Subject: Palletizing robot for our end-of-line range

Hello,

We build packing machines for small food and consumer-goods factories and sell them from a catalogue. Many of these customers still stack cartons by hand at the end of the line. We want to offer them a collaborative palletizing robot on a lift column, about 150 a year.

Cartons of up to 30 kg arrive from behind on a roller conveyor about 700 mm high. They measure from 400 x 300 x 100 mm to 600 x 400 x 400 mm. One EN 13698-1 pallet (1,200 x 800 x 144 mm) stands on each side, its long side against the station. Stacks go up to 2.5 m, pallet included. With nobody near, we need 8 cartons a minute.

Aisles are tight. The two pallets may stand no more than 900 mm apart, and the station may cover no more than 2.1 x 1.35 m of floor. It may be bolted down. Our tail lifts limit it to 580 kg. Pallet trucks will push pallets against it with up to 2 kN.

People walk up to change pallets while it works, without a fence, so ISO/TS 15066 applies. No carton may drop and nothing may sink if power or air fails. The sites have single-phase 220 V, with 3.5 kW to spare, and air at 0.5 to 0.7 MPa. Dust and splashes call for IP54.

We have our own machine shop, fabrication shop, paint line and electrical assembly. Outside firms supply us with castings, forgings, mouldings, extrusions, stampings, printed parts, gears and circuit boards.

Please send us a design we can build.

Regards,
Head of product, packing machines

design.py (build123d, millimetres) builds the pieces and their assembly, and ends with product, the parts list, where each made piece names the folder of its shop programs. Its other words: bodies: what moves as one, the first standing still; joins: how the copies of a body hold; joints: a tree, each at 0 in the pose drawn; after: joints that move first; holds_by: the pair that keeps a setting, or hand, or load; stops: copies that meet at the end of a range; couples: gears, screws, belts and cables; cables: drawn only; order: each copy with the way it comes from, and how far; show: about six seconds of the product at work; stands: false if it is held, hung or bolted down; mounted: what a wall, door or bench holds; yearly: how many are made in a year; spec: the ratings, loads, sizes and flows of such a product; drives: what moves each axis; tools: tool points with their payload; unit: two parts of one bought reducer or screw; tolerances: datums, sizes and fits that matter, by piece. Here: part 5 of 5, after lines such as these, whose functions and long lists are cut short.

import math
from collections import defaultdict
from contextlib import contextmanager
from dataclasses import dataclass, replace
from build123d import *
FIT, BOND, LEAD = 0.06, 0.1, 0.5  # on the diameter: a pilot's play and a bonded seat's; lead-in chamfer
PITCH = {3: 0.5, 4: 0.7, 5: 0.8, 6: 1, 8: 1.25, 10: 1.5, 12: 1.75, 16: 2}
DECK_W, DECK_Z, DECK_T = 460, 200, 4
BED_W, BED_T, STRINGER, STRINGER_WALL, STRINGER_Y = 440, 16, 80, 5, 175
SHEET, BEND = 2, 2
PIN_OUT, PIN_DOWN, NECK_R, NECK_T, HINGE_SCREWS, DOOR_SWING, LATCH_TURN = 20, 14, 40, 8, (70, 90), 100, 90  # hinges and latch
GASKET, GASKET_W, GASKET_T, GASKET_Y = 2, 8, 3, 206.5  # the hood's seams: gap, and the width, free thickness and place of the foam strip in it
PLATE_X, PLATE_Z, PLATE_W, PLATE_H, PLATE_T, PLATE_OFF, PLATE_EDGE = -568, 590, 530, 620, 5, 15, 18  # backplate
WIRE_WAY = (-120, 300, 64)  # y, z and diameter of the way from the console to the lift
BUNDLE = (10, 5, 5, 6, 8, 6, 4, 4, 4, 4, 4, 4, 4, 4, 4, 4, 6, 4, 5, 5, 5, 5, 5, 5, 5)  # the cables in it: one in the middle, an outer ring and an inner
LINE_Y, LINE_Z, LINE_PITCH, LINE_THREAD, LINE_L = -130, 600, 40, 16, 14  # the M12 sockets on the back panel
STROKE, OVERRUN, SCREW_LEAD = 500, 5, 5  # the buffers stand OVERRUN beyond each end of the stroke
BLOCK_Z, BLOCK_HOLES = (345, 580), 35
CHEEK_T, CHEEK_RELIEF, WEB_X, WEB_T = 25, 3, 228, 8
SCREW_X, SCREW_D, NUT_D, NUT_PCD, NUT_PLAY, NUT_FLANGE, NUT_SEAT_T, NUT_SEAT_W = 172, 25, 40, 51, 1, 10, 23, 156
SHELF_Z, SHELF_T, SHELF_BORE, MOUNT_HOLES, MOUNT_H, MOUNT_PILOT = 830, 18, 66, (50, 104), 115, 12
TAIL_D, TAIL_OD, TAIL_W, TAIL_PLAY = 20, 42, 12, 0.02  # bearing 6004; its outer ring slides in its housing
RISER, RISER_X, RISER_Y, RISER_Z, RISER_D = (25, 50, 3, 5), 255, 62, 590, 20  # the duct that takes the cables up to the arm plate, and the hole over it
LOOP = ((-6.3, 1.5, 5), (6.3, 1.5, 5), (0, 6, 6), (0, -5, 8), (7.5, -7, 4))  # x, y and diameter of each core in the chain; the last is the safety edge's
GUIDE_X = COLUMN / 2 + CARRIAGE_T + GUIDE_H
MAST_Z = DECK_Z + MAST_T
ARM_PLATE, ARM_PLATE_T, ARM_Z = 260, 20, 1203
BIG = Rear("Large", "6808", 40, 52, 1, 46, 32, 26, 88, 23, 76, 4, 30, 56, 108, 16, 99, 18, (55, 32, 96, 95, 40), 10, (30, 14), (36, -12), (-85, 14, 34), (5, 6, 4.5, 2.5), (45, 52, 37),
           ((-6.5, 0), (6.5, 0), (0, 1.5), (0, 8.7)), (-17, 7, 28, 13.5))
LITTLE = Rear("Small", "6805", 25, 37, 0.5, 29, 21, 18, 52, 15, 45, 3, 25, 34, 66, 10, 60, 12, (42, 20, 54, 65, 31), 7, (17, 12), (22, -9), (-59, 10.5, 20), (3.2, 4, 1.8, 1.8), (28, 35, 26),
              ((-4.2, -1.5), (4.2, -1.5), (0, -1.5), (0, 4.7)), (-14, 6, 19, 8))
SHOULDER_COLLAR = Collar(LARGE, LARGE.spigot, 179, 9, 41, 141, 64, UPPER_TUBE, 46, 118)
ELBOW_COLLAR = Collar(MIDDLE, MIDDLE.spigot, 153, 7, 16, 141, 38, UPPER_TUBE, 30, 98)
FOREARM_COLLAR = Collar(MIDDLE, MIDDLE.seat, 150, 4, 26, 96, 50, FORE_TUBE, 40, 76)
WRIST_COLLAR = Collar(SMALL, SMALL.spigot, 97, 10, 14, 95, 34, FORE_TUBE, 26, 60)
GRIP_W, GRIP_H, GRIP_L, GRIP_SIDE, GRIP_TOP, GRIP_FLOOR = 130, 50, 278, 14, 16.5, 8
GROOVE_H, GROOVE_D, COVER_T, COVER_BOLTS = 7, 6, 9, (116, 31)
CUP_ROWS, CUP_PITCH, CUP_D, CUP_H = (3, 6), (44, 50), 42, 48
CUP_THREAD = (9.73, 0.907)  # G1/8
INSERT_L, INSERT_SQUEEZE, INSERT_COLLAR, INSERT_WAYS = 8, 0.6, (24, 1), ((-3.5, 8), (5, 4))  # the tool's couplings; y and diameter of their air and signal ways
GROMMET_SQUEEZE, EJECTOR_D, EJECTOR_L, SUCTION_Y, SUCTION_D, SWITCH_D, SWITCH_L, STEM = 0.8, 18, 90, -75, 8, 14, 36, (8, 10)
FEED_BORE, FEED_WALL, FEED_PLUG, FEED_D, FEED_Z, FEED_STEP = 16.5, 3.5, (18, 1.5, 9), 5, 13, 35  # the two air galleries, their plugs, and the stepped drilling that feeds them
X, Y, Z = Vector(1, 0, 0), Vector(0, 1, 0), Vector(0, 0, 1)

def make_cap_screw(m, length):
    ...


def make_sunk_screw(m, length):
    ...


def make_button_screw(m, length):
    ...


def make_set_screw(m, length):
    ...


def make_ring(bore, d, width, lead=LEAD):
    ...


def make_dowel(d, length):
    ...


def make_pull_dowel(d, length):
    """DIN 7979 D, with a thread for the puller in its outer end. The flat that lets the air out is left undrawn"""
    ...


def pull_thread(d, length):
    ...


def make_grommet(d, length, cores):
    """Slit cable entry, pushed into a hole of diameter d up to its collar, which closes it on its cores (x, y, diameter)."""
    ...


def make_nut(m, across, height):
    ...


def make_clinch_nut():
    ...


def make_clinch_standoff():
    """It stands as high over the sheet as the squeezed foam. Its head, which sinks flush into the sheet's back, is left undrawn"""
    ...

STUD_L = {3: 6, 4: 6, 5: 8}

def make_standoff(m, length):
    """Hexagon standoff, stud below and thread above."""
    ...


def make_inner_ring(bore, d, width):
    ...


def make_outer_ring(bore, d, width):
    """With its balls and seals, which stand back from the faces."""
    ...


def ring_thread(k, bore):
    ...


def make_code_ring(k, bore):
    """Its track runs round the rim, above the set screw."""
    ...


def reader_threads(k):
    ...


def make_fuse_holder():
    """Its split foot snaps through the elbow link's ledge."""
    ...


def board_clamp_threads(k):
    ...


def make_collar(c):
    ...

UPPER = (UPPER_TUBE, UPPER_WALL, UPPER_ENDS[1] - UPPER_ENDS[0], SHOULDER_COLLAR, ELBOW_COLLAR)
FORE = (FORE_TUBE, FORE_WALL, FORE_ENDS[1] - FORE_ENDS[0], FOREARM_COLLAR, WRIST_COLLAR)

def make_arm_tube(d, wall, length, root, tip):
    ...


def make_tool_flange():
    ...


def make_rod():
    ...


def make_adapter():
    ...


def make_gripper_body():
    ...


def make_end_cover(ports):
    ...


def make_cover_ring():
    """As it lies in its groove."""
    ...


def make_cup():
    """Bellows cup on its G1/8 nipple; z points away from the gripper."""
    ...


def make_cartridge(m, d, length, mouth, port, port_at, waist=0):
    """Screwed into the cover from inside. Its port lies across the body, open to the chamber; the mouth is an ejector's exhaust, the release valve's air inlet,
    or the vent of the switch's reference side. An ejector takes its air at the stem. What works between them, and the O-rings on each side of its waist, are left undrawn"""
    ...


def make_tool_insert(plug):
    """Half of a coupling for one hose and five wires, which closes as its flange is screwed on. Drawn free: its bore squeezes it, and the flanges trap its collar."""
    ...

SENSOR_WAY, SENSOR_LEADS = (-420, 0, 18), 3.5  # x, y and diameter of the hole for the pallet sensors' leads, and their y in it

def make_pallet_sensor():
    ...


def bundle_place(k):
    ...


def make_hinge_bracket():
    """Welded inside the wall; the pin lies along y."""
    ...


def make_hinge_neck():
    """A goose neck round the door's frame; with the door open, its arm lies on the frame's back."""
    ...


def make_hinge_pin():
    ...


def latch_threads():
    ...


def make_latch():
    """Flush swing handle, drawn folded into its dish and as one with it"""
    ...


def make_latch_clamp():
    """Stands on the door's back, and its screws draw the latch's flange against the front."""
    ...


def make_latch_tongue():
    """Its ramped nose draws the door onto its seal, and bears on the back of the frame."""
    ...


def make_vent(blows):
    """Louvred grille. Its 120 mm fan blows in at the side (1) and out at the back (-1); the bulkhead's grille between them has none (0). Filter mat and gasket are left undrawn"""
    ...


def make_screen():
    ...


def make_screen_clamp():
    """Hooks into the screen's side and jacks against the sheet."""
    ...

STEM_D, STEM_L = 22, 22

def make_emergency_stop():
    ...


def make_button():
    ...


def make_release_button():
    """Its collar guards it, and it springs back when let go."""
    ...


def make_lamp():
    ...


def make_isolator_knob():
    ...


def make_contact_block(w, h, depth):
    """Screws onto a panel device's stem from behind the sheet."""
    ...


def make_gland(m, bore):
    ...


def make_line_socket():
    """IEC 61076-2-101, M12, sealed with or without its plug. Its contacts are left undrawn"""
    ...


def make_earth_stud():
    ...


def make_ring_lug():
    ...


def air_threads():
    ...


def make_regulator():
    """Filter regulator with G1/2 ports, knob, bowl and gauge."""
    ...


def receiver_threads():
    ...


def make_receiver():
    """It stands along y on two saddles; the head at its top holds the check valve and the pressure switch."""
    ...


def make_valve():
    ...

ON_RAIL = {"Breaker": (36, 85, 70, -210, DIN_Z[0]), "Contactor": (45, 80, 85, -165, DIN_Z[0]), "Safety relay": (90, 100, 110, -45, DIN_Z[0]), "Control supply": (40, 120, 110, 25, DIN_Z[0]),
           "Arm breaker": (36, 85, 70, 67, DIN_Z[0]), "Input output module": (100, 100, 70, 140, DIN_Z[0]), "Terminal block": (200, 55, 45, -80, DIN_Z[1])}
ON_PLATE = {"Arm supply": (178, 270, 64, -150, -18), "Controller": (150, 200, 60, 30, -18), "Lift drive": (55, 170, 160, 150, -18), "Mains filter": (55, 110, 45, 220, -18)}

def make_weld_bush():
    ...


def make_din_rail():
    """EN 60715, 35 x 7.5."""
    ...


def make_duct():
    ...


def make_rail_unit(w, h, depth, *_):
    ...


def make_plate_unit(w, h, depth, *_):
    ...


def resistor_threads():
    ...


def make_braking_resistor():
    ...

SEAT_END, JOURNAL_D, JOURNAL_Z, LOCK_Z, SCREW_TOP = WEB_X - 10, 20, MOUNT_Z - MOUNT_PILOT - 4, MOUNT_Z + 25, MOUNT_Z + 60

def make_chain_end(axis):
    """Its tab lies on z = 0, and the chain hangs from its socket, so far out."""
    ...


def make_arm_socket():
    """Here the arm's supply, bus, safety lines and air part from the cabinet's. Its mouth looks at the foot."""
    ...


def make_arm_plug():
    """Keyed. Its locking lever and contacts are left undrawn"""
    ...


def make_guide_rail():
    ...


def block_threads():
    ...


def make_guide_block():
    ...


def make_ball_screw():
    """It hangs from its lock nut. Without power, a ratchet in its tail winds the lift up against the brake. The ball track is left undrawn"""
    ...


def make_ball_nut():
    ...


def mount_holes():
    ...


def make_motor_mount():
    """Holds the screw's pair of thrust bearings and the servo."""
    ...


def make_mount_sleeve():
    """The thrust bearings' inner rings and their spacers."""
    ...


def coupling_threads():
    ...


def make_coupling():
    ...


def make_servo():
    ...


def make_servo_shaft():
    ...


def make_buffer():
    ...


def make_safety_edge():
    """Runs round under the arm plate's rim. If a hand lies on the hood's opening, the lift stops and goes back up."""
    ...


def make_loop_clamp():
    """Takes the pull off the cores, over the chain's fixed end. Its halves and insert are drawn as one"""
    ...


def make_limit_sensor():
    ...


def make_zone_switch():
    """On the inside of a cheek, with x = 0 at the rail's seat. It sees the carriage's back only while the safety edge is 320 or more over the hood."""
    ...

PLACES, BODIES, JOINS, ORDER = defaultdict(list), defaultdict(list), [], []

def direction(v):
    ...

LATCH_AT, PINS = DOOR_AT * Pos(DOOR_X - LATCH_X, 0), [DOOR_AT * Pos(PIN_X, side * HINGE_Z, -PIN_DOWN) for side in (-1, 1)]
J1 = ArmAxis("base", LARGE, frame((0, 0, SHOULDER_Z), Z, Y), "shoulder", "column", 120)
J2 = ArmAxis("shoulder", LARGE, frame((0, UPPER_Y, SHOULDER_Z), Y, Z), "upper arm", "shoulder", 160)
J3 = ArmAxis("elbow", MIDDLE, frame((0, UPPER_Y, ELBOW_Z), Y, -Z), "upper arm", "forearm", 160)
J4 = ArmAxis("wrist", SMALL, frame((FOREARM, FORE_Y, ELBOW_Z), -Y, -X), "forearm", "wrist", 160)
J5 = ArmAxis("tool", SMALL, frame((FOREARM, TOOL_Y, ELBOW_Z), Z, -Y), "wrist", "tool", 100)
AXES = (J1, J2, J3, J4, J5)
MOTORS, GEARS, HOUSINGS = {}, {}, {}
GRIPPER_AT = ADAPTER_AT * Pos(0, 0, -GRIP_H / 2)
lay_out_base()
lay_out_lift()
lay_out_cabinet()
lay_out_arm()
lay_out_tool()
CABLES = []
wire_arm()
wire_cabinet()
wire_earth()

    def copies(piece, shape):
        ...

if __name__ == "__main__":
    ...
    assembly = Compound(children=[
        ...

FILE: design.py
        *copies("Small output encoder ring", make_code_ring(LITTLE, LITTLE.rings[1])),  # Small output encoder ring
        *copies("Upper arm tube", make_arm_tube(*UPPER)),  # Upper arm tube
        *copies("Forearm tube", make_arm_tube(*FORE)),  # Forearm tube
        *copies("Shoulder collar", make_collar(SHOULDER_COLLAR)),  # Shoulder collar
        *copies("Elbow collar", make_collar(ELBOW_COLLAR)),  # Elbow collar
        *copies("Forearm collar", make_collar(FOREARM_COLLAR)),  # Forearm collar
        *copies("Wrist collar", make_collar(WRIST_COLLAR)),  # Wrist collar
        *copies("Tool flange", make_tool_flange()),  # Tool flange
        *copies("Rod", make_rod()),  # Rod
        *copies("Adapter", make_adapter()),  # Adapter
        *copies("Gripper body", make_gripper_body()),  # Gripper body
        *copies("Plain end cover", make_end_cover(False)),  # Plain end cover
        *copies("Ejector end cover", make_end_cover(True)),  # Ejector end cover
        *copies("Cover ring", make_cover_ring()),  # Cover ring
        *copies("Feed plug", make_set_screw(8, 5)),  # Feed plug
        *copies("Gallery plug", make_set_screw(FEED_PLUG[0], FEED_PLUG[2])),  # Gallery plug
        *copies("Lead seal", make_dowel(FEED_D - BOND, GRIP_TOP - INSERT_L)),  # Lead seal
        *copies("Wrist fuse", make_fuse_holder()),  # Wrist fuse
        *copies("Safety edge", make_safety_edge()),  # Safety edge
        *copies("Loop clamp", make_loop_clamp()),  # Loop clamp
        *copies("Fixed chain end", make_chain_end(RISER_X - WEB_X - WEB_T)),  # Fixed chain end
        *copies("Moving chain end", make_chain_end(-RISER[0] / 2)),  # Moving chain end
        *copies("Arm socket", make_arm_socket()),  # Arm socket
        *copies("Arm plug", make_arm_plug()),  # Arm plug
        *copies("Lock nut M20", make_nut(20, 30, 9)),  # Lock nut M20
        *copies("Suction cup", make_cup()),  # Suction cup
        *copies("Ejector", make_cartridge(14, EJECTOR_D - FIT, EJECTOR_L, 11, SUCTION_D, GRIP_L / 2 + SUCTION_Y, 13)),  # Ejector
        *copies("Vacuum switch", make_cartridge(12, SWITCH_D, SWITCH_L, 9, 3, SWITCH_L / 2)),  # Vacuum switch
        *copies("Release valve", make_cartridge(12, SWITCH_D, SWITCH_L, 9, 6, SWITCH_L / 2)),  # Release valve
        *copies("Tool socket", make_tool_insert(False)),  # Tool socket
        *copies("Tool plug", make_tool_insert(True)),  # Tool plug
        *copies("Port plug", make_set_screw(CUP_THREAD[0], GRIP_SIDE - GROOVE_D)),  # Port plug
        *copies("Guide rail", make_guide_rail()),  # Guide rail
        *copies("Guide block", make_guide_block()),  # Guide block
        *copies("Ball screw", make_ball_screw()),  # Ball screw
        *copies("Ball nut", make_ball_nut()),  # Ball nut
        *copies("Tail bearing inner ring", make_inner_ring(TAIL_D, TAIL_OD, TAIL_W)),  # Tail bearing inner ring
        *copies("Tail bearing outer ring", make_outer_ring(TAIL_D, TAIL_OD, TAIL_W)),  # Tail bearing outer ring
        *copies("Motor mount", make_motor_mount()),  # Motor mount
        *copies("Thrust bearing sleeve", make_mount_sleeve()),  # Thrust bearing sleeve
        *copies("Coupling", make_coupling()),  # Coupling
        *copies("Lift servo", make_servo()),  # Lift servo
        *copies("Lift servo shaft", make_servo_shaft()),  # Lift servo shaft
        *copies("Buffer", make_buffer()),  # Buffer
        *copies("Limit sensor", make_limit_sensor()),  # Limit sensor
        *copies("Zone switch", make_zone_switch()),  # Zone switch
        *copies("Pallet sensor", make_pallet_sensor()),  # Pallet sensor
        *copies("Touchscreen", make_screen()),  # Touchscreen
        *copies("Screen clamp", make_screen_clamp()),  # Screen clamp
        *copies("Emergency stop", make_emergency_stop()),  # Emergency stop
        *copies("Button", make_button()),  # Button
        *copies("Release button", make_release_button()),  # Release button
        *copies("Pallet lamp", make_lamp()),  # Pallet lamp
        *copies("Contact block", make_contact_block(30, 40, 48)),  # Contact block
        *copies("Isolator knob", make_isolator_knob()),  # Isolator knob
        *copies("Isolator switch", make_contact_block(46, 56, 66)),  # Isolator switch
        *copies("Vent", make_vent(1)),  # Vent
        *copies("Outlet filter", make_vent(0)),  # Outlet filter
        *copies("Exhaust fan", make_vent(-1)),  # Exhaust fan
        *copies("Latch", make_latch()),  # Latch
        *copies("Latch clamp", make_latch_clamp()),  # Latch clamp
        *copies("Latch tongue", make_latch_tongue()),  # Latch tongue
        *copies("Hinge bracket", make_hinge_bracket()),  # Hinge bracket
        *copies("Hinge neck", make_hinge_neck()),  # Hinge neck
        *copies("Hinge pin", make_hinge_pin()),  # Hinge pin
        *copies("Weld bush", make_weld_bush()),  # Weld bush
        *copies("Gland", make_gland(20, 10.2)),  # Gland
        *copies("Gland nut", make_nut(20, 26, 5)),  # Gland nut
        *copies("Ethernet socket", make_line_socket()),  # Ethernet socket
        *copies("Line socket", make_line_socket()),  # Line socket
        *copies("Safety socket", make_line_socket()),  # Safety socket
        *copies("Socket nut", make_nut(LINE_THREAD, 19, 3)),  # Socket nut
        *copies("Foot gland", make_gland(25, 21)),  # Foot gland
        *copies("Filter regulator", make_regulator()),  # Filter regulator
        *copies("Air receiver", make_receiver()),  # Air receiver
        *copies("Air valve", make_valve()),  # Air valve
        *copies("DIN rail", make_din_rail()),  # DIN rail
        *copies("Wiring duct", make_duct()),  # Wiring duct
        *copies("Braking resistor", make_braking_resistor()),  # Braking resistor
        *copies("Breaker", make_rail_unit(*ON_RAIL["Breaker"])),  # Breaker
        *copies("Arm breaker", make_rail_unit(*ON_RAIL["Arm breaker"])),  # Arm breaker
        *copies("Contactor", make_rail_unit(*ON_RAIL["Contactor"])),  # Contactor
        *copies("Safety relay", make_rail_unit(*ON_RAIL["Safety relay"])),  # Safety relay
        *copies("Control supply", make_rail_unit(*ON_RAIL["Control supply"])),  # Control supply
        *copies("Input output module", make_rail_unit(*ON_RAIL["Input output module"])),  # Input output module
        *copies("Terminal block", make_rail_unit(*ON_RAIL["Terminal block"])),  # Terminal block
        *copies("Arm supply", make_plate_unit(*ON_PLATE["Arm supply"])),  # Arm supply
        *copies("Controller", make_plate_unit(*ON_PLATE["Controller"])),  # Controller
        *copies("Lift drive", make_plate_unit(*ON_PLATE["Lift drive"])),  # Lift drive
        *copies("Mains filter", make_plate_unit(*ON_PLATE["Mains filter"])),  # Mains filter
        *copies("Earth stud", make_earth_stud()),  # Earth stud
        *copies("Serrated washer M6", make_ring(6.4, 11, 0.7, 0)),  # Serrated washer M6
        *copies("Earth lug", make_ring_lug()),  # Earth lug
        *copies("Nut M6", make_nut(6, 10, 5.2)),  # Nut M6
        *copies("Bulkhead grommet", make_grommet(WIRE_WAY[2], 6, [(*tuple(bundle_place(k))[:2], d) for k, d in enumerate(BUNDLE)])),  # Bulkhead grommet
        *copies("Deck grommet", make_grommet(SENSOR_WAY[2], SHEET + DECK_T + BED_T, [(0, side * SENSOR_LEADS, 4) for side in (-1, 1)])),  # Deck grommet
        *copies("Riser grommet", make_grommet(RISER_D, ARM_PLATE_T, LOOP[:4])),  # Riser grommet
        *copies("Sealing washer M5", make_ring(5.3, 10, 1, 0)),  # Sealing washer M5
        *copies("Clinch nut M5", make_clinch_nut()),  # Clinch nut M5
        *copies("Clinch standoff M5", make_clinch_standoff()),  # Clinch standoff M5
        *copies("Washer M12", make_ring(13, 24, 2.5, 0)),  # Washer M12
        *copies("Dowel 8x20", make_dowel(8, 20)),  # Dowel 8x20
        *copies("Dowel 6x14", make_dowel(6, 14)),  # Dowel 6x14
        *copies("Dowel 3x8", make_dowel(3, 8)),  # Dowel 3x8
        *copies("Dowel 12x40", make_dowel(12, 40)),  # Dowel 12x40
        *copies("Link dowel 8x20", make_pull_dowel(8, 20)),  # Link dowel 8x20
        *copies("Link dowel 5x16", make_pull_dowel(5, 16)),  # Link dowel 5x16
        *copies("Set screw M3x4", make_set_screw(3, 4)),  # Set screw M3x4
        *copies("Screw M4x16", make_cap_screw(4, 16)),  # Screw M4x16
        *copies("Screw M12x25", make_cap_screw(12, 25)),  # Screw M12x25
        *copies("Screw M8x16", make_cap_screw(8, 16)),  # Screw M8x16
        *copies("Screw M16x40", make_cap_screw(16, 40)),  # Screw M16x40
        *copies("Screw M5x35", make_cap_screw(5, 35)),  # Screw M5x35
        *copies("Screw M6x25", make_cap_screw(6, 25)),  # Screw M6x25
        *copies("Screw M6x20", make_cap_screw(6, 20)),  # Screw M6x20
        *copies("Screw M8x30", make_cap_screw(8, 30)),  # Screw M8x30
        *copies("Screw M10x25", make_cap_screw(10, 25)),  # Screw M10x25
        *copies("Screw M8x20", make_cap_screw(8, 20)),  # Screw M8x20
        *copies("Button screw M5x8", make_button_screw(5, 8)),  # Button screw M5x8
        *copies("Screw M6x16", make_cap_screw(6, 16)),  # Screw M6x16
        *copies("Button screw M5x10", make_button_screw(5, 10)),  # Button screw M5x10
        *copies("Screw M6x12", make_cap_screw(6, 12)),  # Screw M6x12
        *copies("Screw M12x30", make_cap_screw(12, 30)),  # Screw M12x30
        *copies("Standoff M5x60", make_standoff(5, 60)),  # Standoff M5x60
        *copies("Screw M8x60", make_cap_screw(8, 60)),  # Screw M8x60
        *copies("Screw M12x35", make_cap_screw(12, 35)),  # Screw M12x35
        *copies("Screw M10x30", make_cap_screw(10, 30)),  # Screw M10x30
        *copies("Screw M5x25", make_cap_screw(5, 25)),  # Screw M5x25
        *copies("Screw M4x40", make_cap_screw(4, 40)),  # Screw M4x40
        *copies("Button screw M4x8", make_button_screw(4, 8)),  # Button screw M4x8
        *copies("Countersunk screw M4x12", make_sunk_screw(4, 12)),  # Countersunk screw M4x12
        *copies("Countersunk screw M4x8", make_sunk_screw(4, 8)),  # Countersunk screw M4x8
        *copies("Standoff M4x18", make_standoff(4, 18)),  # Standoff M4x18
        *copies("Screw M4x8", make_cap_screw(4, 8)),  # Screw M4x8
        *copies("Countersunk screw M6x25", make_sunk_screw(6, 25)),  # Countersunk screw M6x25
        *copies("Screw M4x10", make_cap_screw(4, 10)),  # Screw M4x10
        *copies("Countersunk screw M5x10", make_sunk_screw(5, 10)),  # Countersunk screw M5x10
        *copies("Screw M6x55", make_cap_screw(6, 55)),  # Screw M6x55
        *copies("Countersunk screw M6x20", make_sunk_screw(6, 20)),  # Countersunk screw M6x20
        *copies("Screw M4x30", make_cap_screw(4, 30)),  # Screw M4x30
        *copies("Screw M3x25", make_cap_screw(3, 25)),  # Screw M3x25
        *copies("Button screw M3x8", make_button_screw(3, 8)),  # Button screw M3x8
        *copies("Countersunk screw M3x10", make_sunk_screw(3, 10)),  # Countersunk screw M3x10
        *copies("Standoff M3x12", make_standoff(3, 12)),  # Standoff M3x12
        *copies("Screw M3x8", make_cap_screw(3, 8)),  # Screw M3x8
        *copies("Countersunk screw M4x16", make_sunk_screw(4, 16)),  # Countersunk screw M4x16
        *copies("Screw M5x16", make_cap_screw(5, 16)),  # Screw M5x16
    ])

S235, DC01, A356 = "mild steel S235", "steel DC01", "aluminium A356"
AL6061, AL6063, AL7075 = "aluminium 6061-T6", "aluminium 6063-T6", "aluminium 7075-T6"
WHITE, BLACK, ORANGE = "#dedbdc paint", "#2e2e2e paint", "#e8793a paint"
GRAPHITE, SATIN, BLUE = "#303030 paint", "#d9d6d7 paint", "#4a86cf paint"


def made(folder, material, finish, **more):
    return {"folder": folder, "material": material, "finish": finish, **more}


def bought(name, finish=None, grams=None, **more):
    return {key: value for key, value in {"bought": name, "finish": finish, "grams": grams, **more}.items() if value}


def male(d, z0, z1, pitch=None):
    return {"male": True, "d": d, "pitch": pitch or PITCH[d], "from": [0, 0, z0], "to": [0, 0, z1]}


def female(*sizes):
    return {**male(*sizes), "male": False}


def standoff(m, length):
    return bought(f"hexagon spacer, male to female, M{m} by {length}", "brass", material="brass", threads=[male(m, 0, -STUD_L[m]), female(m, length, length - STUD_L[m] - 2)])


def threads(*patterns):
    return [{"male": False, "d": h.d, "pitch": h.pitch, "from": direction(p.position), "to": direction((p * Pos(0, 0, -h.thread)).position)} for h in patterns if h.thread for p in h.at]


def reducer_name(size, ratio):
    return f"strain wave reducer size {size}, {ratio}:1, high-torque cup-type component set, with hollow wave generator"


def hinge(name, on, moves, j, axis, **more):
    return {"name": name, "type": "hinge", "on": on, "moves": moves, "at": direction(j.at.position), "axis": direction(axis), **more}


def reach(lift, base, shoulder, elbow, tool, seconds):
    return {"move": {"lift": lift, "base": base, "shoulder": shoulder, "elbow": elbow, "wrist": -shoulder - elbow, "tool": tool}, "seconds": seconds}


# At the joint: rated and peak torque, each the lower of motor x ratio x 0.8 and what the reducer bears; degrees a second, reached at part load by weakening the field.
RATINGS = {"base": (785, 1400, 120), "shoulder": (1050, 1530, 120), "elbow": (510, 840, 120), "wrist": (140, 229, 210), "tool": (96, 145, 234)}
PAYLOAD = 30

product = {
    "name": "Collaborative palletizing station with lift column",
    "yearly": 150,
    "pieces": {
        "Deck": made("deck", S235, BLACK),
        "Bed plate": made("bed_plate", S235, BLACK),
        "Stringer": made("stringer", S235, BLACK),
        "Deck end": made("deck_end", S235, BLACK),
        "Front beam": made("front_beam", S235, BLACK),
        "Rear beam": made("rear_beam", S235, BLACK),
        "Beam cap": made("beam_cap", S235, BLACK),
        "Floor plate": made("floor_plate", S235, BLACK),
        "Bracket pad": made("bracket_pad", S235, BLACK),
        "Floor bracket": made("floor_bracket", S235, BLACK),
        "Mast foot": made("mast_foot", S235, BLACK),
        "Mast cheek": made("mast_cheek", S235, BLACK),
        "Mast web": made("mast_web", S235, BLACK),
        "Mast shelf": made("mast_shelf", S235, BLACK),
        "Tail housing": made("tail_housing", S235, "zinc steel"),
        "Pallet rail": made("pallet_rail", S235, ORANGE),
        "Rail end": made("rail_end", S235, ORANGE),
        "Rail shim": made("rail_shim", DC01, "zinc steel"),
        "Column": made("column", S235, WHITE),
        "Column head": made("column_head", S235, WHITE),
        "Carriage": made("carriage", S235, WHITE),
        "Nut seat": made("nut_seat", S235, WHITE),
        "Arm plate": made("arm_plate", S235, WHITE),
        "Riser": made("riser", S235, WHITE),
        "Console": made("console", DC01, WHITE),
        "Console lid": made("console_lid", DC01, WHITE),
        "Bulkhead": made("bulkhead", DC01, WHITE),
        "Door": made("door", DC01, WHITE),
        "Hood side left": made("hood_side_left", DC01, WHITE),
        "Hood side right": made("hood_side_right", DC01, WHITE),
        "Hood top": made("hood_top", DC01, WHITE),
        "Hood well": made("hood_well", DC01, WHITE),
        "Roof seal": bought("closed-cell foam sealing strip 15 x 5, self-adhesive, joined to a frame", "black foam", material="EPDM foam"),
        "Seam seal": bought("closed-cell foam sealing strip 8 x 3, self-adhesive", "black foam", material="EPDM foam"),
        "Side sill seal": bought("closed-cell foam sealing strip 8 x 3, self-adhesive, short", "black foam", material="EPDM foam"),
        "Sill spacer": bought("spacer washer 6.4 x 18 x 2, self-adhesive", "aluminium"),
        "Cross sill seal": bought("closed-cell foam sealing strip 8 x 10, self-adhesive", "black foam", material="EPDM foam"),
        "Column wiper": bought("way wiper profile 8 x 5, self-adhesive, joined to a frame", "black rubber", material="rubber NBR"),
        "Riser wiper": bought("way wiper profile 8 x 5, self-adhesive, joined to a small frame", "black rubber", material="rubber NBR"),
        "Back panel": made("back_panel", DC01, WHITE),
        "Cable box": made("cable_box", DC01, BLACK),
        "Backplate": made("backplate", S235, "zinc steel"),
        "Door frame spacer": made("door_frame_spacer", S235, WHITE),
        "Door frame": made("door_frame", S235, WHITE),
        "Door bar": made("door_bar", S235, WHITE),
        "Door seal": bought("hollow D sealing strip 8 x 4.5, soft sponge, 40 N a metre at a third squeezed, self-adhesive", "black foam", material="EPDM foam"),
        "Foot": made("foot", A356, WHITE),
        "Elbow link": made("elbow_link", A356, WHITE),
        "Large housing": made("large_housing", A356, WHITE),
        "Large cap": made("large_cap", "PC-ABS", "#3b3b3b plastic"),
        "Large motor housing": made("large_motor_housing", AL6061, "aluminium"),
        "Large bearing plate": made("large_bearing_plate", AL6061, "aluminium"),
        "Large rotor shaft": made("large_rotor_shaft", "alloy steel 42CrMo4", "steel"),
        "Large cable tube": made("large_cable_tube", "stainless steel 304", "stainless steel"),
        "Large output flange": made("large_output_flange", AL7075, "aluminium"),
        "Base output flange": made("base_output_flange", AL7075, "aluminium"),
        "Large stator": bought("frameless torque motor 115 x 68, 48 V, 8.2 Nm, 38 A, 2 kW", "copper", 1650),
        "Large rotor": bought("frameless torque motor 115 x 68, 48 V, 8.2 Nm, 38 A, 2 kW", "steel", 520),
        "Large bearing housing": made("large_bearing_housing", AL7075, "aluminium"),
        "Base bearing housing": made("base_bearing_housing", AL7075, "aluminium"),
        "Large bearing cover": made("large_bearing_cover", AL7075, "aluminium"),
        "Large output hub": made("large_output_hub", "alloy steel 42CrMo4", "steel"),
        "Large gap seal": bought("rotary lip seal 110 x 130 x 8", "black rubber", material="rubber NBR"),
        "Large cap seal": bought("foam sealing strip 3 x 3, self-adhesive", "black foam", material="EPDM foam"),
        "Large brake": bought("spring-applied holding brake 24 V, 15 Nm, 14 W, released by overexcitation", "blackened steel", 620),
        "Large brake disc": bought("spring-applied holding brake 24 V, 15 Nm, 14 W, released by overexcitation", "steel", 90),
        "Base brake": bought("spring-applied holding brake 24 V, 5 Nm, 14 W", "blackened steel", 620),
        "Base brake disc": bought("spring-applied holding brake 24 V, 5 Nm, 14 W", "steel", 90),
        "Middle housing": made("middle_housing", A356, WHITE),
        "Middle cap": made("middle_cap", "PC-ABS", "#3b3b3b plastic"),
        "Middle motor housing": made("middle_motor_housing", AL6061, "aluminium"),
        "Middle bearing plate": made("middle_bearing_plate", AL6061, "aluminium"),
        "Middle rotor shaft": made("middle_rotor_shaft", "alloy steel 42CrMo4", "steel"),
        "Middle cable tube": made("middle_cable_tube", "stainless steel 304", "stainless steel"),
        "Middle output flange": made("middle_output_flange", AL7075, "aluminium"),
        "Middle stator": bought("frameless torque motor 94 x 44, 48 V, 4 Nm, 25 A, 1.3 kW", "copper", 720),
        "Middle rotor": bought("frameless torque motor 94 x 44, 48 V, 4 Nm, 25 A, 1.3 kW", "steel", 250),
        "Middle bearing housing": made("middle_bearing_housing", AL7075, "aluminium"),
        "Middle bearing cover": made("middle_bearing_cover", AL7075, "aluminium"),
        "Middle output hub": made("middle_output_hub", "alloy steel 42CrMo4", "steel"),
        "Middle gap seal": bought("rotary lip seal 75 x 90 x 8", "black rubber", material="rubber NBR"),
        "Middle cap seal": bought("foam sealing strip 3 x 3, self-adhesive", "black foam", material="EPDM foam"),
        "Middle brake": bought("spring-applied holding brake 24 V, 8 Nm, 14 W", "blackened steel", 620),
        "Middle brake disc": bought("spring-applied holding brake 24 V, 8 Nm, 14 W", "steel", 90),
        "Small housing": made("small_housing", A356, WHITE),
        "Small cap": made("small_cap", "PC-ABS", "#3b3b3b plastic"),
        "Small motor housing": made("small_motor_housing", AL6061, "aluminium"),
        "Small bearing plate": made("small_bearing_plate", AL6061, "aluminium"),
        "Small rotor shaft": made("small_rotor_shaft", "alloy steel 42CrMo4", "steel"),
        "Small cable tube": made("small_cable_tube", "stainless steel 304", "stainless steel"),
        "Small output flange": made("small_output_flange", AL7075, "aluminium"),
        "Small stator": bought("frameless torque motor 60 x 46, 48 V, 1.2 Nm, 11 A, 0.5 kW", "copper", 360),
        "Small rotor": bought("frameless torque motor 60 x 46, 48 V, 1.2 Nm, 11 A, 0.5 kW", "steel", 105),
        "Small bearing housing": made("small_bearing_housing", AL7075, "aluminium"),
        "Small bearing cover": made("small_bearing_cover", AL7075, "aluminium"),
        "Small output hub": made("small_output_hub", "alloy steel 42CrMo4", "steel"),
        "Friction shim": bought("friction shim for a size 25 flexspline, steel foil coated with nickel and diamond grit, 22 x 39 x 0.15, friction 0.4", "steel", material="spring steel"),
        "Small gap seal": bought("rotary lip seal 47 x 58 x 6", "black rubber", material="rubber NBR"),
        "Small cap seal": bought("foam sealing strip 3 x 3, self-adhesive", "black foam", material="EPDM foam"),
        "Small brake": bought("spring-applied holding brake 24 V, 2 Nm, 7 W", "blackened steel", 150),
        "Small brake disc": bought("spring-applied holding brake 24 V, 2 Nm, 7 W", "steel", 30),
        "Large 120 to 1 circular spline": bought(reducer_name(50, 120), "steel", 1500),
        "Large 120 to 1 bearing outer ring": bought("crossed roller ring RB 10016 UU, 100 x 140 x 16, matched in pairs", "steel", 550),
        "Large 120 to 1 bearing inner ring": bought("crossed roller ring RB 10016 UU, 100 x 140 x 16, matched in pairs", "steel", 280),
        "Large 120 to 1 flexspline": bought(reducer_name(50, 120), "steel", 450),
        "Large 120 to 1 wave generator": bought(reducer_name(50, 120), "steel", 1250),
        "Large 160 to 1 circular spline": bought(reducer_name(50, 160), "steel", 1500),
        "Large 160 to 1 bearing outer ring": bought("crossed roller ring RB 10016 UU, 100 x 140 x 16", "steel", 550),
        "Large 160 to 1 bearing inner ring": bought("crossed roller ring RB 10016 UU, 100 x 140 x 16", "steel", 280),
        "Large 160 to 1 flexspline": bought(reducer_name(50, 160), "steel", 450),
        "Large 160 to 1 wave generator": bought(reducer_name(50, 160), "steel", 1250),
        "Middle 160 to 1 circular spline": bought(reducer_name(40, 160), "steel", 760),
        "Middle 160 to 1 bearing outer ring": bought("crossed roller ring RB 7013 UU, 70 x 100 x 13", "steel", 235),
        "Middle 160 to 1 bearing inner ring": bought("crossed roller ring RB 7013 UU, 70 x 100 x 13", "steel", 115),
        "Middle 160 to 1 flexspline": bought(reducer_name(40, 160), "steel", 260),
        "Middle 160 to 1 wave generator": bought(reducer_name(40, 160), "steel", 680),
        "Small 160 to 1 circular spline": bought(reducer_name(25, 160), "steel", 190),
        "Small 160 to 1 bearing outer ring": bought("crossed roller ring RB 4010 UU, 40 x 65 x 10", "steel", 110),
        "Small 160 to 1 bearing inner ring": bought("crossed roller ring RB 4010 UU, 40 x 65 x 10", "steel", 50),
        "Small 160 to 1 flexspline": bought(reducer_name(25, 160), "steel", 65),
        "Small 160 to 1 wave generator": bought(reducer_name(25, 160), "steel", 165),
        "Small 100 to 1 circular spline": bought(reducer_name(25, 100), "steel", 190),
        "Small 100 to 1 bearing outer ring": bought("crossed roller ring RB 4010 UU, 40 x 65 x 10", "steel", 110),
        "Small 100 to 1 bearing inner ring": bought("crossed roller ring RB 4010 UU, 40 x 65 x 10", "steel", 50),
        "Small 100 to 1 flexspline": bought(reducer_name(25, 100), "steel", 65),
        "Small 100 to 1 wave generator": bought(reducer_name(25, 100), "steel", 165),
        "Large drive board": made("large_drive_board", "FR4", "green"),
        "Large cable plate": made("large_cable_plate", "aluminium 5052-H32", "aluminium"),
        "Large cable clamp": bought("split cable clamp with rubber insert, three cables of 5 to 6 mm", "black plastic", 4, threads=threads(board_clamp_threads(BIG))),
        "Large bearing inner ring": bought("ball bearing 6808-2RS, 40 x 52 x 7", "steel"),
        "Large bearing outer ring": bought("ball bearing 6808-2RS, 40 x 52 x 7", "steel"),
        "Large wave spring": bought("wave spring washer for a 52 mm bore, 3 free, 2 fitted", "steel", 3, material="spring steel"),
        "Large bearing retainer": made("large_bearing_retainer", AL6061, "aluminium"),
        "Large shaft seal": bought("rotary lip seal 45 x 52 x 4", "black rubber", material="rubber NBR"),
        "Large tube seal": bought("rotary lip seal 30 x 37 x 4", "black rubber", material="rubber NBR"),
        "Large tube bearing inner ring": bought("ball bearing 6706-2RS, 30 x 37 x 4", "steel"),
        "Large tube bearing outer ring": bought("ball bearing 6706-2RS, 30 x 37 x 4", "steel"),
        "Large heat spreader": made("large_heat_spreader", "aluminium 5052-H32", "aluminium"),
        "Large encoder reader": bought("dual read head for 56 mm magnetic rings, 5 V, BiSS on RS-422, 20 bit", "green plastic", 40, threads=threads(reader_threads(BIG))),
        "Large rotor encoder ring": bought("magnetic code ring 56 mm on a steel hub, incremental", "dark grey plastic", 45, threads=threads(ring_thread(BIG, BIG.rings[0]))),
        "Large output encoder ring": bought("magnetic code ring 56 mm on a steel hub, absolute", "dark grey plastic", 50, threads=threads(ring_thread(BIG, BIG.rings[1]))),
        "Small drive board": made("small_drive_board", "FR4", "green"),
        "Small cable plate": made("small_cable_plate", "aluminium 5052-H32", "aluminium"),
        "Small cable clamp": bought("split cable clamp with rubber insert, three cables of 3 to 4 mm", "black plastic", 2, threads=threads(board_clamp_threads(LITTLE))),
        "Hose elbow": bought("barbed elbow for 8 mm hose, 1 MPa, with fixing tab", "black plastic", 4),
        "Rotary union head": bought("rotary union with slip ring, 18 mm, one air line 8 mm at 1 MPa and six circuits of 2 A, with torque tab", "aluminium", 15),
        "Rotary union rotor": bought("rotary union with slip ring, 18 mm, one air line 8 mm at 1 MPa and six circuits of 2 A, with torque tab", "aluminium", 25),
        "Small bearing inner ring": bought("ball bearing 6805-2RS, 25 x 37 x 7", "steel"),
        "Small bearing outer ring": bought("ball bearing 6805-2RS, 25 x 37 x 7", "steel"),
        "Small wave spring": bought("wave spring washer for a 37 mm bore, 3 free, 2 fitted", "steel", 2, material="spring steel"),
        "Small bearing retainer": made("small_bearing_retainer", AL6061, "aluminium"),
        "Small shaft seal": bought("rotary lip seal 28 x 35 x 4", "black rubber", material="rubber NBR"),
        "Small tube seal": bought("rotary lip seal 20 x 26 x 4", "black rubber", material="rubber NBR"),
        "Small tube bearing inner ring": bought("ball bearing 6704-2RS, 20 x 27 x 4", "steel"),
        "Small tube bearing outer ring": bought("ball bearing 6704-2RS, 20 x 27 x 4", "steel"),
        "Small heat spreader": made("small_heat_spreader", "aluminium 5052-H32", "aluminium"),
        "Small encoder reader": bought("dual read head for 34 mm magnetic rings, 5 V, BiSS on RS-422, 20 bit", "green plastic", 15, threads=threads(reader_threads(LITTLE))),
        "Small rotor encoder ring": bought("magnetic code ring 34 mm on a steel hub, incremental", "dark grey plastic", 15, threads=threads(ring_thread(LITTLE, LITTLE.rings[0]))),
        "Small output encoder ring": bought("magnetic code ring 34 mm on a steel hub, absolute", "dark grey plastic", 20, threads=threads(ring_thread(LITTLE, LITTLE.rings[1]))),
        "Upper arm tube": made("upper_arm_tube", AL6063, GRAPHITE),
        "Forearm tube": made("forearm_tube", AL6063, GRAPHITE),
        "Shoulder collar": made("shoulder_collar", AL6061, GRAPHITE),
        "Elbow collar": made("elbow_collar", AL6061, GRAPHITE),
        "Forearm collar": made("forearm_collar", AL6061, GRAPHITE),
        "Wrist collar": made("wrist_collar", AL6061, GRAPHITE),
        "Tool flange": made("tool_flange", AL7075, SATIN),
        "Rod": made("rod", AL6061, SATIN),
        "Adapter": made("adapter", AL6061, SATIN),
        "Gripper body": made("gripper_body", AL6063, SATIN),
        "Plain end cover": made("plain_end_cover", AL6061, BLUE),
        "Ejector end cover": made("ejector_end_cover", AL6061, BLUE),
        "Cover ring": bought("O-ring, bore 88, cord 2", "black rubber", material="rubber NBR"),
        "Feed plug": bought("socket sealing plug M8", SATIN, 2, threads=[male(8, 0, -5)]),
        "Gallery plug": bought("socket sealing plug M18 x 1.5", "blackened steel", 14, threads=[male(FEED_PLUG[0], 0, -FEED_PLUG[2], FEED_PLUG[1])]),
        "Lead seal": bought("hermetic feed-through 5 mm, five pins, 1 MPa", "black plastic", 1),
        "Wrist fuse": bought("blade fuse 58 V 25 A in a holder with snap-in foot, for 6 mm2", "black plastic", 20),
        "Safety edge": bought("pressure-sensitive safety edge 10 x 18, self-adhesive, 24 V", "black rubber", 160, material="rubber EPDM"),
        "Loop clamp": bought("split cable clamp with rubber insert", "black plastic", 50),
        "Fixed chain end": bought("fixed end bracket for a round energy chain 28 mm", "black plastic", 15),
        "Moving chain end": bought("moving end bracket for a round energy chain 28 mm", "black plastic", 15),
        "Arm socket": bought("hybrid connector, 2 x 70 A, 8 signals and one 8 mm air line, IP65 when plugged", "grey plastic", 90),
        "Arm plug": bought("hybrid connector, 2 x 70 A, 8 signals and one 8 mm air line, IP65 when plugged", "grey plastic", 70),
        "Lock nut M20": bought("self-locking bearing nut M20 x 1", "blackened steel", material="steel C45", threads=[female(20, 0, 9, 1)]),
        "Suction cup": bought("bellows suction cup 42 mm with G1/8 nipple and flow restrictor", "#2f6fc0 plastic", 22, material="silicone", threads=[male(CUP_THREAD[0], 0, -7, CUP_THREAD[1])]),
        "Ejector": bought("multi-stage vacuum ejector cartridge with non-return valve and silencer, 200 L/min at 0.6 MPa", "black plastic", 35, threads=[male(14, 0, 1 - COVER_T, 1)]),
        "Vacuum switch": bought("vacuum switch 12 to 24 V, 0 to -100 kPa, two outputs, side port, vented through its thread", "black plastic", 20, threads=[male(12, 0, 1 - COVER_T, 1)]),
        "Release valve": bought("solenoid cartridge valve 2/2 for vacuum, normally closed, 12 V 2 W", "black plastic", 28, threads=[male(12, 0, 1 - COVER_T, 1)]),
        "Tool socket": bought("rubber-bodied tool coupling 20 mm, one air line and five contacts, socket", "black rubber", material="rubber NBR"),
        "Tool plug": bought("rubber-bodied tool coupling 20 mm, one air line and five contacts, plug", "black rubber", material="rubber NBR"),
        "Port plug": bought("socket plug G1/8", "blackened steel", 4, threads=[male(CUP_THREAD[0], 0, GROOVE_D - GRIP_SIDE, CUP_THREAD[1])]),
        "Guide rail": bought("linear guide size 25, rail 840 long with two blocks", "steel", 2700),
        "Guide block": bought("linear guide size 25, rail 840 long with two blocks", "steel", 510, threads=threads(block_threads())),
        "Ball screw": bought("ball screw 25 x 5 with flanged nut, ends machined", "steel", 2600, threads=[male(JOURNAL_D, LOCK_Z + 10 - MAST_Z, LOCK_Z - 2 - MAST_Z, 1)]),
        "Ball nut": bought("ball screw 25 x 5 with flanged nut, ends machined", "steel", 380),
        "Tail bearing inner ring": bought("ball bearing 6004-2RS, 20 x 42 x 12", "steel"),
        "Tail bearing outer ring": bought("ball bearing 6004-2RS, 20 x 42 x 12", "steel"),
        "Motor mount": bought("motor mount with fixed screw support, 20 mm angular contact bearing pair", "blackened steel", 2900, threads=threads(mount_holes()[1])),
        "Thrust bearing sleeve": bought("motor mount with fixed screw support, 20 mm angular contact bearing pair", "steel", 170),
        "Coupling": bought("clamping bellows coupling 17 to 19, 20 Nm", "aluminium", 150, threads=threads(coupling_threads())),
        "Lift servo": bought("AC servo motor 80 mm, 220 V, 1 kW, 3.2 Nm, with 4.5 Nm brake and safety-rated absolute encoder", "black paint", 3850),
        "Lift servo shaft": bought("AC servo motor 80 mm, 220 V, 1 kW, 3.2 Nm, with 4.5 Nm brake and safety-rated absolute encoder", "steel", 350),
        "Buffer": bought("polyurethane buffer 40 x 30, 90 Shore A, with M8 stud", "black rubber", 70, threads=[male(8, 0, -16)]),
        "Limit sensor": bought("inductive proximity sensor M12, 24 V, 4 mm", "steel", 25, threads=[male(12, 0, -WEB_T - 7, 1)]),
        "Zone switch": bought("inductive safety switch 40 x 40 on its foot, 24 V, two OSSD, PL e, closed at 10 to 15 mm", "yellow plastic", 240),
        "Pallet sensor": bought("photoelectric sensor 24 V, 500 mm", "black plastic", 20),
        "Touchscreen": bought("panel touchscreen 15 inch, 24 V, 20 W", "#484848 plastic", 3200),
        "Screen clamp": bought("panel mounting clamp", "zinc steel", 12),
        "Emergency stop": bought("emergency stop mushroom button 22 mm, twist to release", "#d8242c plastic", 45, threads=[male(STEM_D, 0, -STEM_L, 1.5)]),
        "Button": bought("flush push button 22 mm", "stainless steel", 25, threads=[male(STEM_D, 0, -STEM_L, 1.5)]),
        "Release button": bought("push button 22 mm with guard collar, momentary", "yellow plastic", 30, threads=[male(STEM_D, 0, -STEM_L, 1.5)]),
        "Pallet lamp": bought("amber dome lamp 22 mm, 24 V, 1 W", "#ee9440 plastic", 20, threads=[male(STEM_D, 0, -STEM_L, 1.5)]),
        "Contact block": bought("contact and lamp block for 22 mm devices, two channels, 48 V 3 A", "black plastic", 30, threads=[female(STEM_D, 0, -STEM_L, 1.5)]),
        "Isolator knob": bought("rotary isolator switch 2 pole, 230 V 25 A", "#d81e50 plastic", 50, threads=[male(STEM_D, 0, -STEM_L, 1.5)]),
        "Isolator switch": bought("rotary isolator switch 2 pole, 230 V 25 A", "grey plastic", 130, threads=[female(STEM_D, 0, -STEM_L, 1.5)]),
        "Vent": bought("filter fan 150 mm, blowing in, 24 V 5 W, IP54, clip-in", "#cfcbcb plastic", 380),
        "Outlet filter": bought("outlet filter 150 mm, clip-in", "#cfcbcb plastic", 170),
        "Exhaust fan": bought("filter fan 150 mm, blowing out, 24 V 5 W, IP54, clip-in", "#cfcbcb plastic", 380),
        "Latch": bought("flush swing handle latch with key lock and screwed clamp", "black plastic", 110, threads=threads(latch_threads())),
        "Latch clamp": bought("flush swing handle latch with key lock and screwed clamp", "zinc steel", 50),
        "Latch tongue": bought("flush swing handle latch with key lock and screwed clamp", "zinc steel", 60),
        "Hinge bracket": bought("concealed goose-neck cabinet hinge with draw pin", "steel", material=S235),
        "Hinge neck": bought("concealed goose-neck cabinet hinge with draw pin", "steel", material=S235),
        "Hinge pin": bought("concealed goose-neck cabinet hinge with draw pin", "steel", material=S235),

        "Weld bush": bought("flanged weld stud with internal thread, M6, 15 long", "steel", material=S235, threads=[female(6, PLATE_OFF, 2)]),
        "Gland": bought("cable gland M20 x 1.5", "black plastic", 12, threads=[male(20, 0, -10, 1.5)]),
        "Gland nut": bought("lock nut for cable gland M20 x 1.5", "black plastic", 3, threads=[female(20, 0, 5, 1.5)]),
        "Ethernet socket": bought("panel socket M12, D-coded, 4 pins, IP67, M16 x 1.5", "steel", 20, threads=[male(LINE_THREAD, 0, -LINE_L, 1.5)]),
        "Line socket": bought("panel socket M12, A-coded, 8 pins, 30 V 2 A, IP67, M16 x 1.5", "steel", 20, threads=[male(LINE_THREAD, 0, -LINE_L, 1.5)]),
        "Safety socket": bought("panel socket M12, A-coded, 12 pins, 30 V 1.5 A, IP67, M16 x 1.5", "steel", 20, threads=[male(LINE_THREAD, 0, -LINE_L, 1.5)]),
        "Socket nut": bought("flat lock nut M16 x 1.5", "steel", 3, threads=[female(LINE_THREAD, 0, 3, 1.5)]),
        "Foot gland": bought("cable gland M25 x 1.5 with multiple insert", "aluminium", 45, threads=[male(25, 0, -10, 1.5)]),
        "Filter regulator": bought("filter regulator G1/2 with gauge, 0.05 to 0.85 MPa", "grey plastic", 520, threads=threads(air_threads())),
        "Air receiver": bought("aluminium air receiver 8 L, 1 MPa, with inlet check valve, pressure switch and drain", "aluminium", 3400, threads=threads(receiver_threads())),
        "Air valve": bought("latching solenoid valve 3/2, G1/4, 24 V 3 W, with pressure switch", "aluminium", 240, threads=threads(air_threads())),
        "DIN rail": bought("DIN rail 35 x 7.5", "zinc steel", 160),
        "Wiring duct": bought("slotted wiring duct 30 x 25", "grey plastic", 90),
        "Braking resistor": bought("braking resistor 300 W with thermal switch", "aluminium", 1100, threads=threads(resistor_threads())),
        "Breaker": bought("circuit breaker 2 pole C20, 230 V", "white plastic", 240),
        "Arm breaker": bought("DC circuit breaker C40, 60 V", "white plastic", 240),
        "Contactor": bought("DC safety contactor 60 V 80 A with mirror contact, coil 24 V", "grey plastic", 420),
        "Safety relay": bought("programmable safety controller 24 V, PL d, 12 inputs of two channels, 12 safe outputs, CANopen Safety, with safe robot motion monitor", "yellow plastic", 650),
        "Control supply": bought("power supply 230 V to 24 V 10 A", "grey plastic", 900),
        "Input output module": bought("digital input output module 24 V, 16 in 16 out", "grey plastic", 260),
        "Terminal block": bought("terminal block set 76 A, with earth terminals and 2 A fuse terminals for the 24 V branches and the 48 V safety and brake lines", "grey plastic", 520),
        "Arm supply": bought("power supply 230 V to 48 V 62 A, 3 kW, current limit set to 55 A, with brake chopper", "aluminium", 4000),
        "Controller": bought("robot motion controller 24 V 40 W, with CAN FD, Ethernet and Modbus TCP", "aluminium", 1700),
        "Lift drive": bought("servo drive 230 V 1 kW, with chopper, two-channel safe torque off, safe stop, safe brake control, safely limited speed and safe direction", "aluminium", 1600),
        "Mains filter": bought("mains filter 250 V 20 A", "aluminium", 480),
        "Earth stud": bought("flanged earth weld stud M6 x 16", "steel", material=S235, threads=[male(6, 16, 2)]),
        "Serrated washer M6": bought("serrated lock washer DIN 6798 A, M6", "zinc steel", material="spring steel"),
        "Earth lug": bought("ring cable lug M6, 4 mm2", "copper", 2),
        "Nut M6": bought("ISO4032 M6", "zinc steel"),
        "Bulkhead grommet": bought("slit multiple cable entry grommet for a 64 mm hole", "black rubber", material="rubber EPDM"),
        "Deck grommet": bought("slit multiple cable entry grommet for a 18 mm hole", "black rubber", material="rubber EPDM"),
        "Riser grommet": bought("slit multiple cable entry grommet for a 20 mm hole", "black rubber", material="rubber EPDM"),
        "Sealing washer M5": bought("NYLON M5", "white plastic"),
        "Clinch nut M5": bought("CLINCH M5"),
        "Clinch standoff M5": bought("self-clinching standoff M5 x 4, threaded through", "zinc steel", 0.6, threads=[female(5, -SHEET - GASKET, 0)]),
        "Washer M12": bought("ISO7089 M12", "blackened steel"),
        "Dowel 8x20": bought("ISO2338 8x20"),
        "Dowel 6x14": bought("ISO2338 6x14"),
        "Dowel 3x8": bought("ISO2338 3x8"),
        "Dowel 12x40": bought("ISO2338 12x40"),
        "Link dowel 8x20": bought("pull dowel DIN 7979 D, 8 m6 x 20, hardened, with internal thread", WHITE, material="steel C45", threads=threads(pull_thread(8, 20))),
        "Link dowel 5x16": bought("pull dowel DIN 7979 D, 5 m6 x 16, hardened, with internal thread", WHITE, material="steel C45", threads=threads(pull_thread(5, 16))),
        "Set screw M3x4": bought("ISO4026 M3x4"),
        "Screw M4x16": bought("ISO4762 M4x16"),
        "Screw M12x25": bought("ISO4762 M12x25"),
        "Screw M8x16": bought("ISO4762 M8x16"),
        "Screw M16x40": bought("ISO4762 M16x40"),
        "Screw M5x35": bought("ISO4762 M5x35"),
        "Screw M6x25": bought("ISO4762 M6x25"),
        "Screw M6x20": bought("ISO4762 M6x20"),
        "Screw M8x30": bought("ISO4762 M8x30"),
        "Screw M10x25": bought("ISO4762 M10x25"),
        "Screw M8x20": bought("ISO4762 M8x20"),
        "Button screw M5x8": bought("ISO7380 M5x8", "zinc steel"),
        "Screw M6x16": bought("ISO4762 M6x16"),
        "Button screw M5x10": bought("ISO7380 M5x10", "zinc steel"),
        "Screw M6x12": bought("ISO4762 M6x12"),
        "Screw M12x30": bought("ISO4762 M12x30"),
        "Standoff M5x60": standoff(5, 60),
        "Screw M8x60": bought("ISO4762 M8x60"),
        "Screw M12x35": bought("ISO4762 M12x35"),
        "Screw M10x30": bought("ISO4762 M10x30"),
        "Screw M5x25": bought("ISO4762 M5x25"),
        "Screw M4x40": bought("ISO4762 M4x40"),
        "Button screw M4x8": bought("ISO7380 M4x8"),
        "Countersunk screw M4x12": bought("ISO10642 M4x12"),
        "Countersunk screw M4x8": bought("ISO10642 M4x8"),
        "Standoff M4x18": standoff(4, 18),
        "Screw M4x8": bought("ISO4762 M4x8"),
        "Countersunk screw M6x25": bought("ISO10642 M6x25", WHITE),
        "Screw M4x10": bought("ISO4762 M4x10"),
        "Countersunk screw M5x10": bought("ISO10642 M5x10", GRAPHITE),
        "Screw M6x55": bought("ISO4762 M6x55"),
        "Countersunk screw M6x20": bought("ISO10642 M6x20", WHITE),
        "Screw M4x30": bought("ISO4762 M4x30"),
        "Screw M3x25": bought("ISO4762 M3x25"),
        "Button screw M3x8": bought("ISO7380 M3x8"),
        "Countersunk screw M3x10": bought("ISO10642 M3x10"),
        "Standoff M3x12": standoff(3, 12),
        "Screw M3x8": bought("ISO4762 M3x8"),
        "Countersunk screw M4x16": bought("ISO10642 M4x16", WHITE),
        "Screw M5x16": bought("ISO4762 M5x16"),
    },
    "bodies": BODIES,
    # Only the caps' screws go in dry, with a nylon patch, since thread locker cracks PC-ABS.
    "joins": JOINS,
    "tolerances": {"together": [["Mast foot", "Bed plate"], ["Arm plate", "Column head"], ["Base output flange", "Foot"],
                                ["Large housing", "Large output flange"], ["Large housing", "Shoulder collar"], ["Middle housing", "Elbow collar"], ["Elbow link", "Middle output flange"],
                                ["Elbow link", "Forearm collar"], ["Small housing", "Wrist collar"], ["Small housing", "Small output flange"]]},
    "joints": [
        {"name": "lift", "type": "slide", "on": "frame", "moves": "column", "at": [GUIDE_X, 0, BLOCK_Z[0]], "axis": [0, 0, 1], "range": [-OVERRUN, STROKE + OVERRUN]},
        {"name": "lift screw", "type": "hinge", "on": "frame", "moves": "lift screw", "at": [SCREW_X, 0, SHELF_Z], "axis": [0, 0, 1]},
        # Each axis has its whole range. In some poses that would bring the arm onto the cabinet or onto itself, and the controller keeps it out of those
        hinge("base", "column", "shoulder", J1, Z, range=[-180, 180]),
        hinge("shoulder", "shoulder", "upper arm", J2, Y, range=[-120, 120]),
        hinge("elbow", "upper arm", "forearm", J3, Y, range=[-245, 65]),  # 155 each way from straight
        hinge("wrist", "forearm", "wrist", J4, Y, range=[-180, 180]),
        hinge("tool", "wrist", "tool", J5, Z, range=[-360, 360]),
        *[hinge(j.rotor, j.case, j.rotor, j, Z if j in (J1, J5) else Y) for j in AXES],
        {"name": "door", "type": "hinge", "on": "frame", "moves": "door", "at": direction(PINS[0].position), "axis": [0, 0, -1], "range": [0, DOOR_SWING], "after": {"latch": LATCH_TURN},
         "holds_by": ["Latch tongue-1", "Door frame-1"]},
        {"name": "latch", "type": "hinge", "on": "door", "moves": "latch", "at": direction(LATCH_AT.position), "axis": [0, 1, 0], "range": [0, LATCH_TURN], "holds_by": ["Latch tongue-1", "Latch-1"]},
    ],
    "stops": [
        {"joint": "lift", "at": -OVERRUN, "between": ["Carriage-1", "Buffer-1"]},
        {"joint": "lift", "at": STROKE + OVERRUN, "between": ["Nut seat-1", "Buffer-3"]},
        {"joint": "door", "at": 0, "between": ["Door seal-1", "Door frame-1"]},
        {"joint": "door", "at": DOOR_SWING, "between": ["Hinge neck-1", "Door frame-1"]},
        *[{"joint": "latch", "at": angle, "between": ["Latch tongue-1", "Latch-1"]} for angle in (0, LATCH_TURN)],
    ],
    "couples": [
        {"follows": "lift screw", "drive": "lift", "ratio": -360 / SCREW_LEAD, "between": ["Ball screw-1", "Ball nut-1"], "unit": True},
        *[{"follows": j.rotor, "drive": j.name, "ratio": j.ratio if j in (J1, J2) else -j.ratio, "between": GEARS[j.name], "unit": True} for j in AXES],
    ],
    "drives": [
        {"joint": "lift", "by": ["Lift servo-1", "Lift servo shaft-1"], "rated": 3000, "peak": 8000, "speed": 200, "brake": True},
        *[{"joint": name, "by": MOTORS[name], "rated": rated, "peak": peak, "speed": speed, "brake": True} for name, (rated, peak, speed) in RATINGS.items()],
    ],
    "tools": [{"on": "Gripper body-1", "at": direction(GRIPPER_AT.position - Z * (GRIP_H / 2 + CUP_H)), "payload_kg": PAYLOAD}],
    # Mains, 220 V 16 A: gland, terminals, isolator, breaker C20, filter; from there to the 24 V supply, the 48 V supply and the lift drive.
    # Earth: from the terminals, one wire each to the studs on console, door, mast, both sides of the hood and the back panel.
    # 48 V, limited to 55 A: arm supply, breaker C40, both contactors in series, terminals, 6 mm2 cores through the arm's connector to the screw terminals of base, shoulder and elbow.
    # The 48 V core goes on to a 25 A fuse under the link's cap, and in 2.5 mm2 to both wrists (21 A together); 0 V is nowhere fused or switched.
    # The supply's chopper feeds the resistor in the console, the lift drive's the one on the bulkhead.
    # The controller holds the arm still while the lift moves, so that the two never peak together.
    # 24 V, 10 A: controller, touchscreen, safety relay, contactor coils, input and output module, and through 2 A fuses the lamps, buttons, two fans, air valve, pressure switch,
    # pallet and limit sensors, the zone switch, and the sockets on the back panel.
    # The sockets, from below: Ethernet with Modbus TCP, to the controller; the carton sensor, and the conveyor's start, stop and ready, to the input and output module;
    # the line's stop chain in and out, with any emergency stop outside the arm's reach, and a guard (scanner, curtain or gate) for each side, all in two channels to the safety relay.
    # Each joint's board drives its motor (three phase wires; 38 A steady and 68 A peak on the large board, 11 and 17 A on the small), pulses its 24 V brake and reads both encoders by RS-422 at 5 V.
    # The bus cable runs through all five boards with CAN FD, two torque-off lines and the brakes' supply, these at 48 V from 2 A fuses; 120 ohms in the last plug end the bus.
    # Its ground meets each board's through 100 ohms, so that it can't carry a motor's return.
    # On each board either torque-off line cuts the gate drivers' supply, and the brake's coil hangs on the brakes' supply alone, so that no processor and no regenerated power can keep it open.
    # A second processor on each board, with its own regulator and bus driver, reads both encoders and the phase currents as well. It checks place, speed and torque, reports them
    # to the safety relay by CANopen Safety, and has to hold a third switch in the gate drivers' supply shut.
    # The safety relay is a programmable one, PL d. From the joints' reports it watches the arm's zone, and the speed and force of elbow and tool. Full speed needs both guards to report their fields clear.
    # With a field entered or a guard unplugged, tool and elbow keep under 200 mm/s (1 J with 30 kg at full reach) and out of the entered side, and 100 N more than the load stops the arm.
    # The tool's board reads the vacuum switch and drives the release valve, through the slip ring. The lift drive feeds the servo and its brake and reads its encoder.
    # Unless the zone switch is closed (safety edge 320 or more over the hood) or both fields are clear, the safety relay holds the lift's way down to a safely limited 10 mm/s; a broken wire does so too.
    # The safety edge has an input of its own. It bars the way down at once, by the drive's safe direction: the lift stops in 1 mm of the edge's 18, and goes 100 mm back up. If it sinks on, torque goes
    # and the brake closes without delay. The way up stays free while the edge is pressed, also after an emergency stop is reset; without power the screw is wound up from under the deck.
    # The emergency stop and the line's stop chain make the controller and the lift drive brake on a watched ramp that keeps the carton on the cups. After 0.5 s at most, the safety relay
    # drops both contactors, both torque-off lines, the brakes' supply and the lift drive's torque-off inputs: no motor has torque and all six brakes close. The air valve stays as it is.
    # While it is held, the release button feeds the brakes' supply ahead of the contactors; that also wakes the boards, without torque, and they open the one brake that is chosen on the screen.
    # Air: regulator, check valve, receiver, valve, 8 mm hose through the chain, the connector and four hollow shafts, the elbow in the wrist, the rotary union in the tool joint, the tool's two couplings,
    # the drillings and galleries in the gripper's body, two ejectors. No hose or fitting under pressure lies in the vacuum chamber.
    # If the supply fails, the receiver's switch reports it and its air runs the ejectors for some 6 s, in which the carton has to be set down. At 200 mm/s they take it only 1.2 m, so the receiver's size is still open. If a hose bursts, the ejectors' non-return valves
    # keep the chamber shut. Only the release valve, which is closed without current, lets a carton go.
    # Cable ties, and the ferrules, lugs, signal plugs and hose fittings on the ends are left undrawn, and a cable of several cores is one line
    "cables": CABLES,
    "order": ORDER,
    "show": [reach(0, 0, 42, 22, 0, 1.2), reach(STROKE, 0, 42, 22, 0, 1.2), reach(STROKE, -100, 58, 25, 90, 1.2), reach(0, -100, 58, 25, 90, 1.2), reach(0, 0, 0, 0, 0, 1.4)],
    "stands": False,  # four floor anchors hold it; they belong to the site
    "mounted": [f"Floor bracket-{k}" for k in (1, 2, 3, 4)],
    "spec": {"grams": 580000, "volts": 220, "watts": 3500, "ip": 54},
}
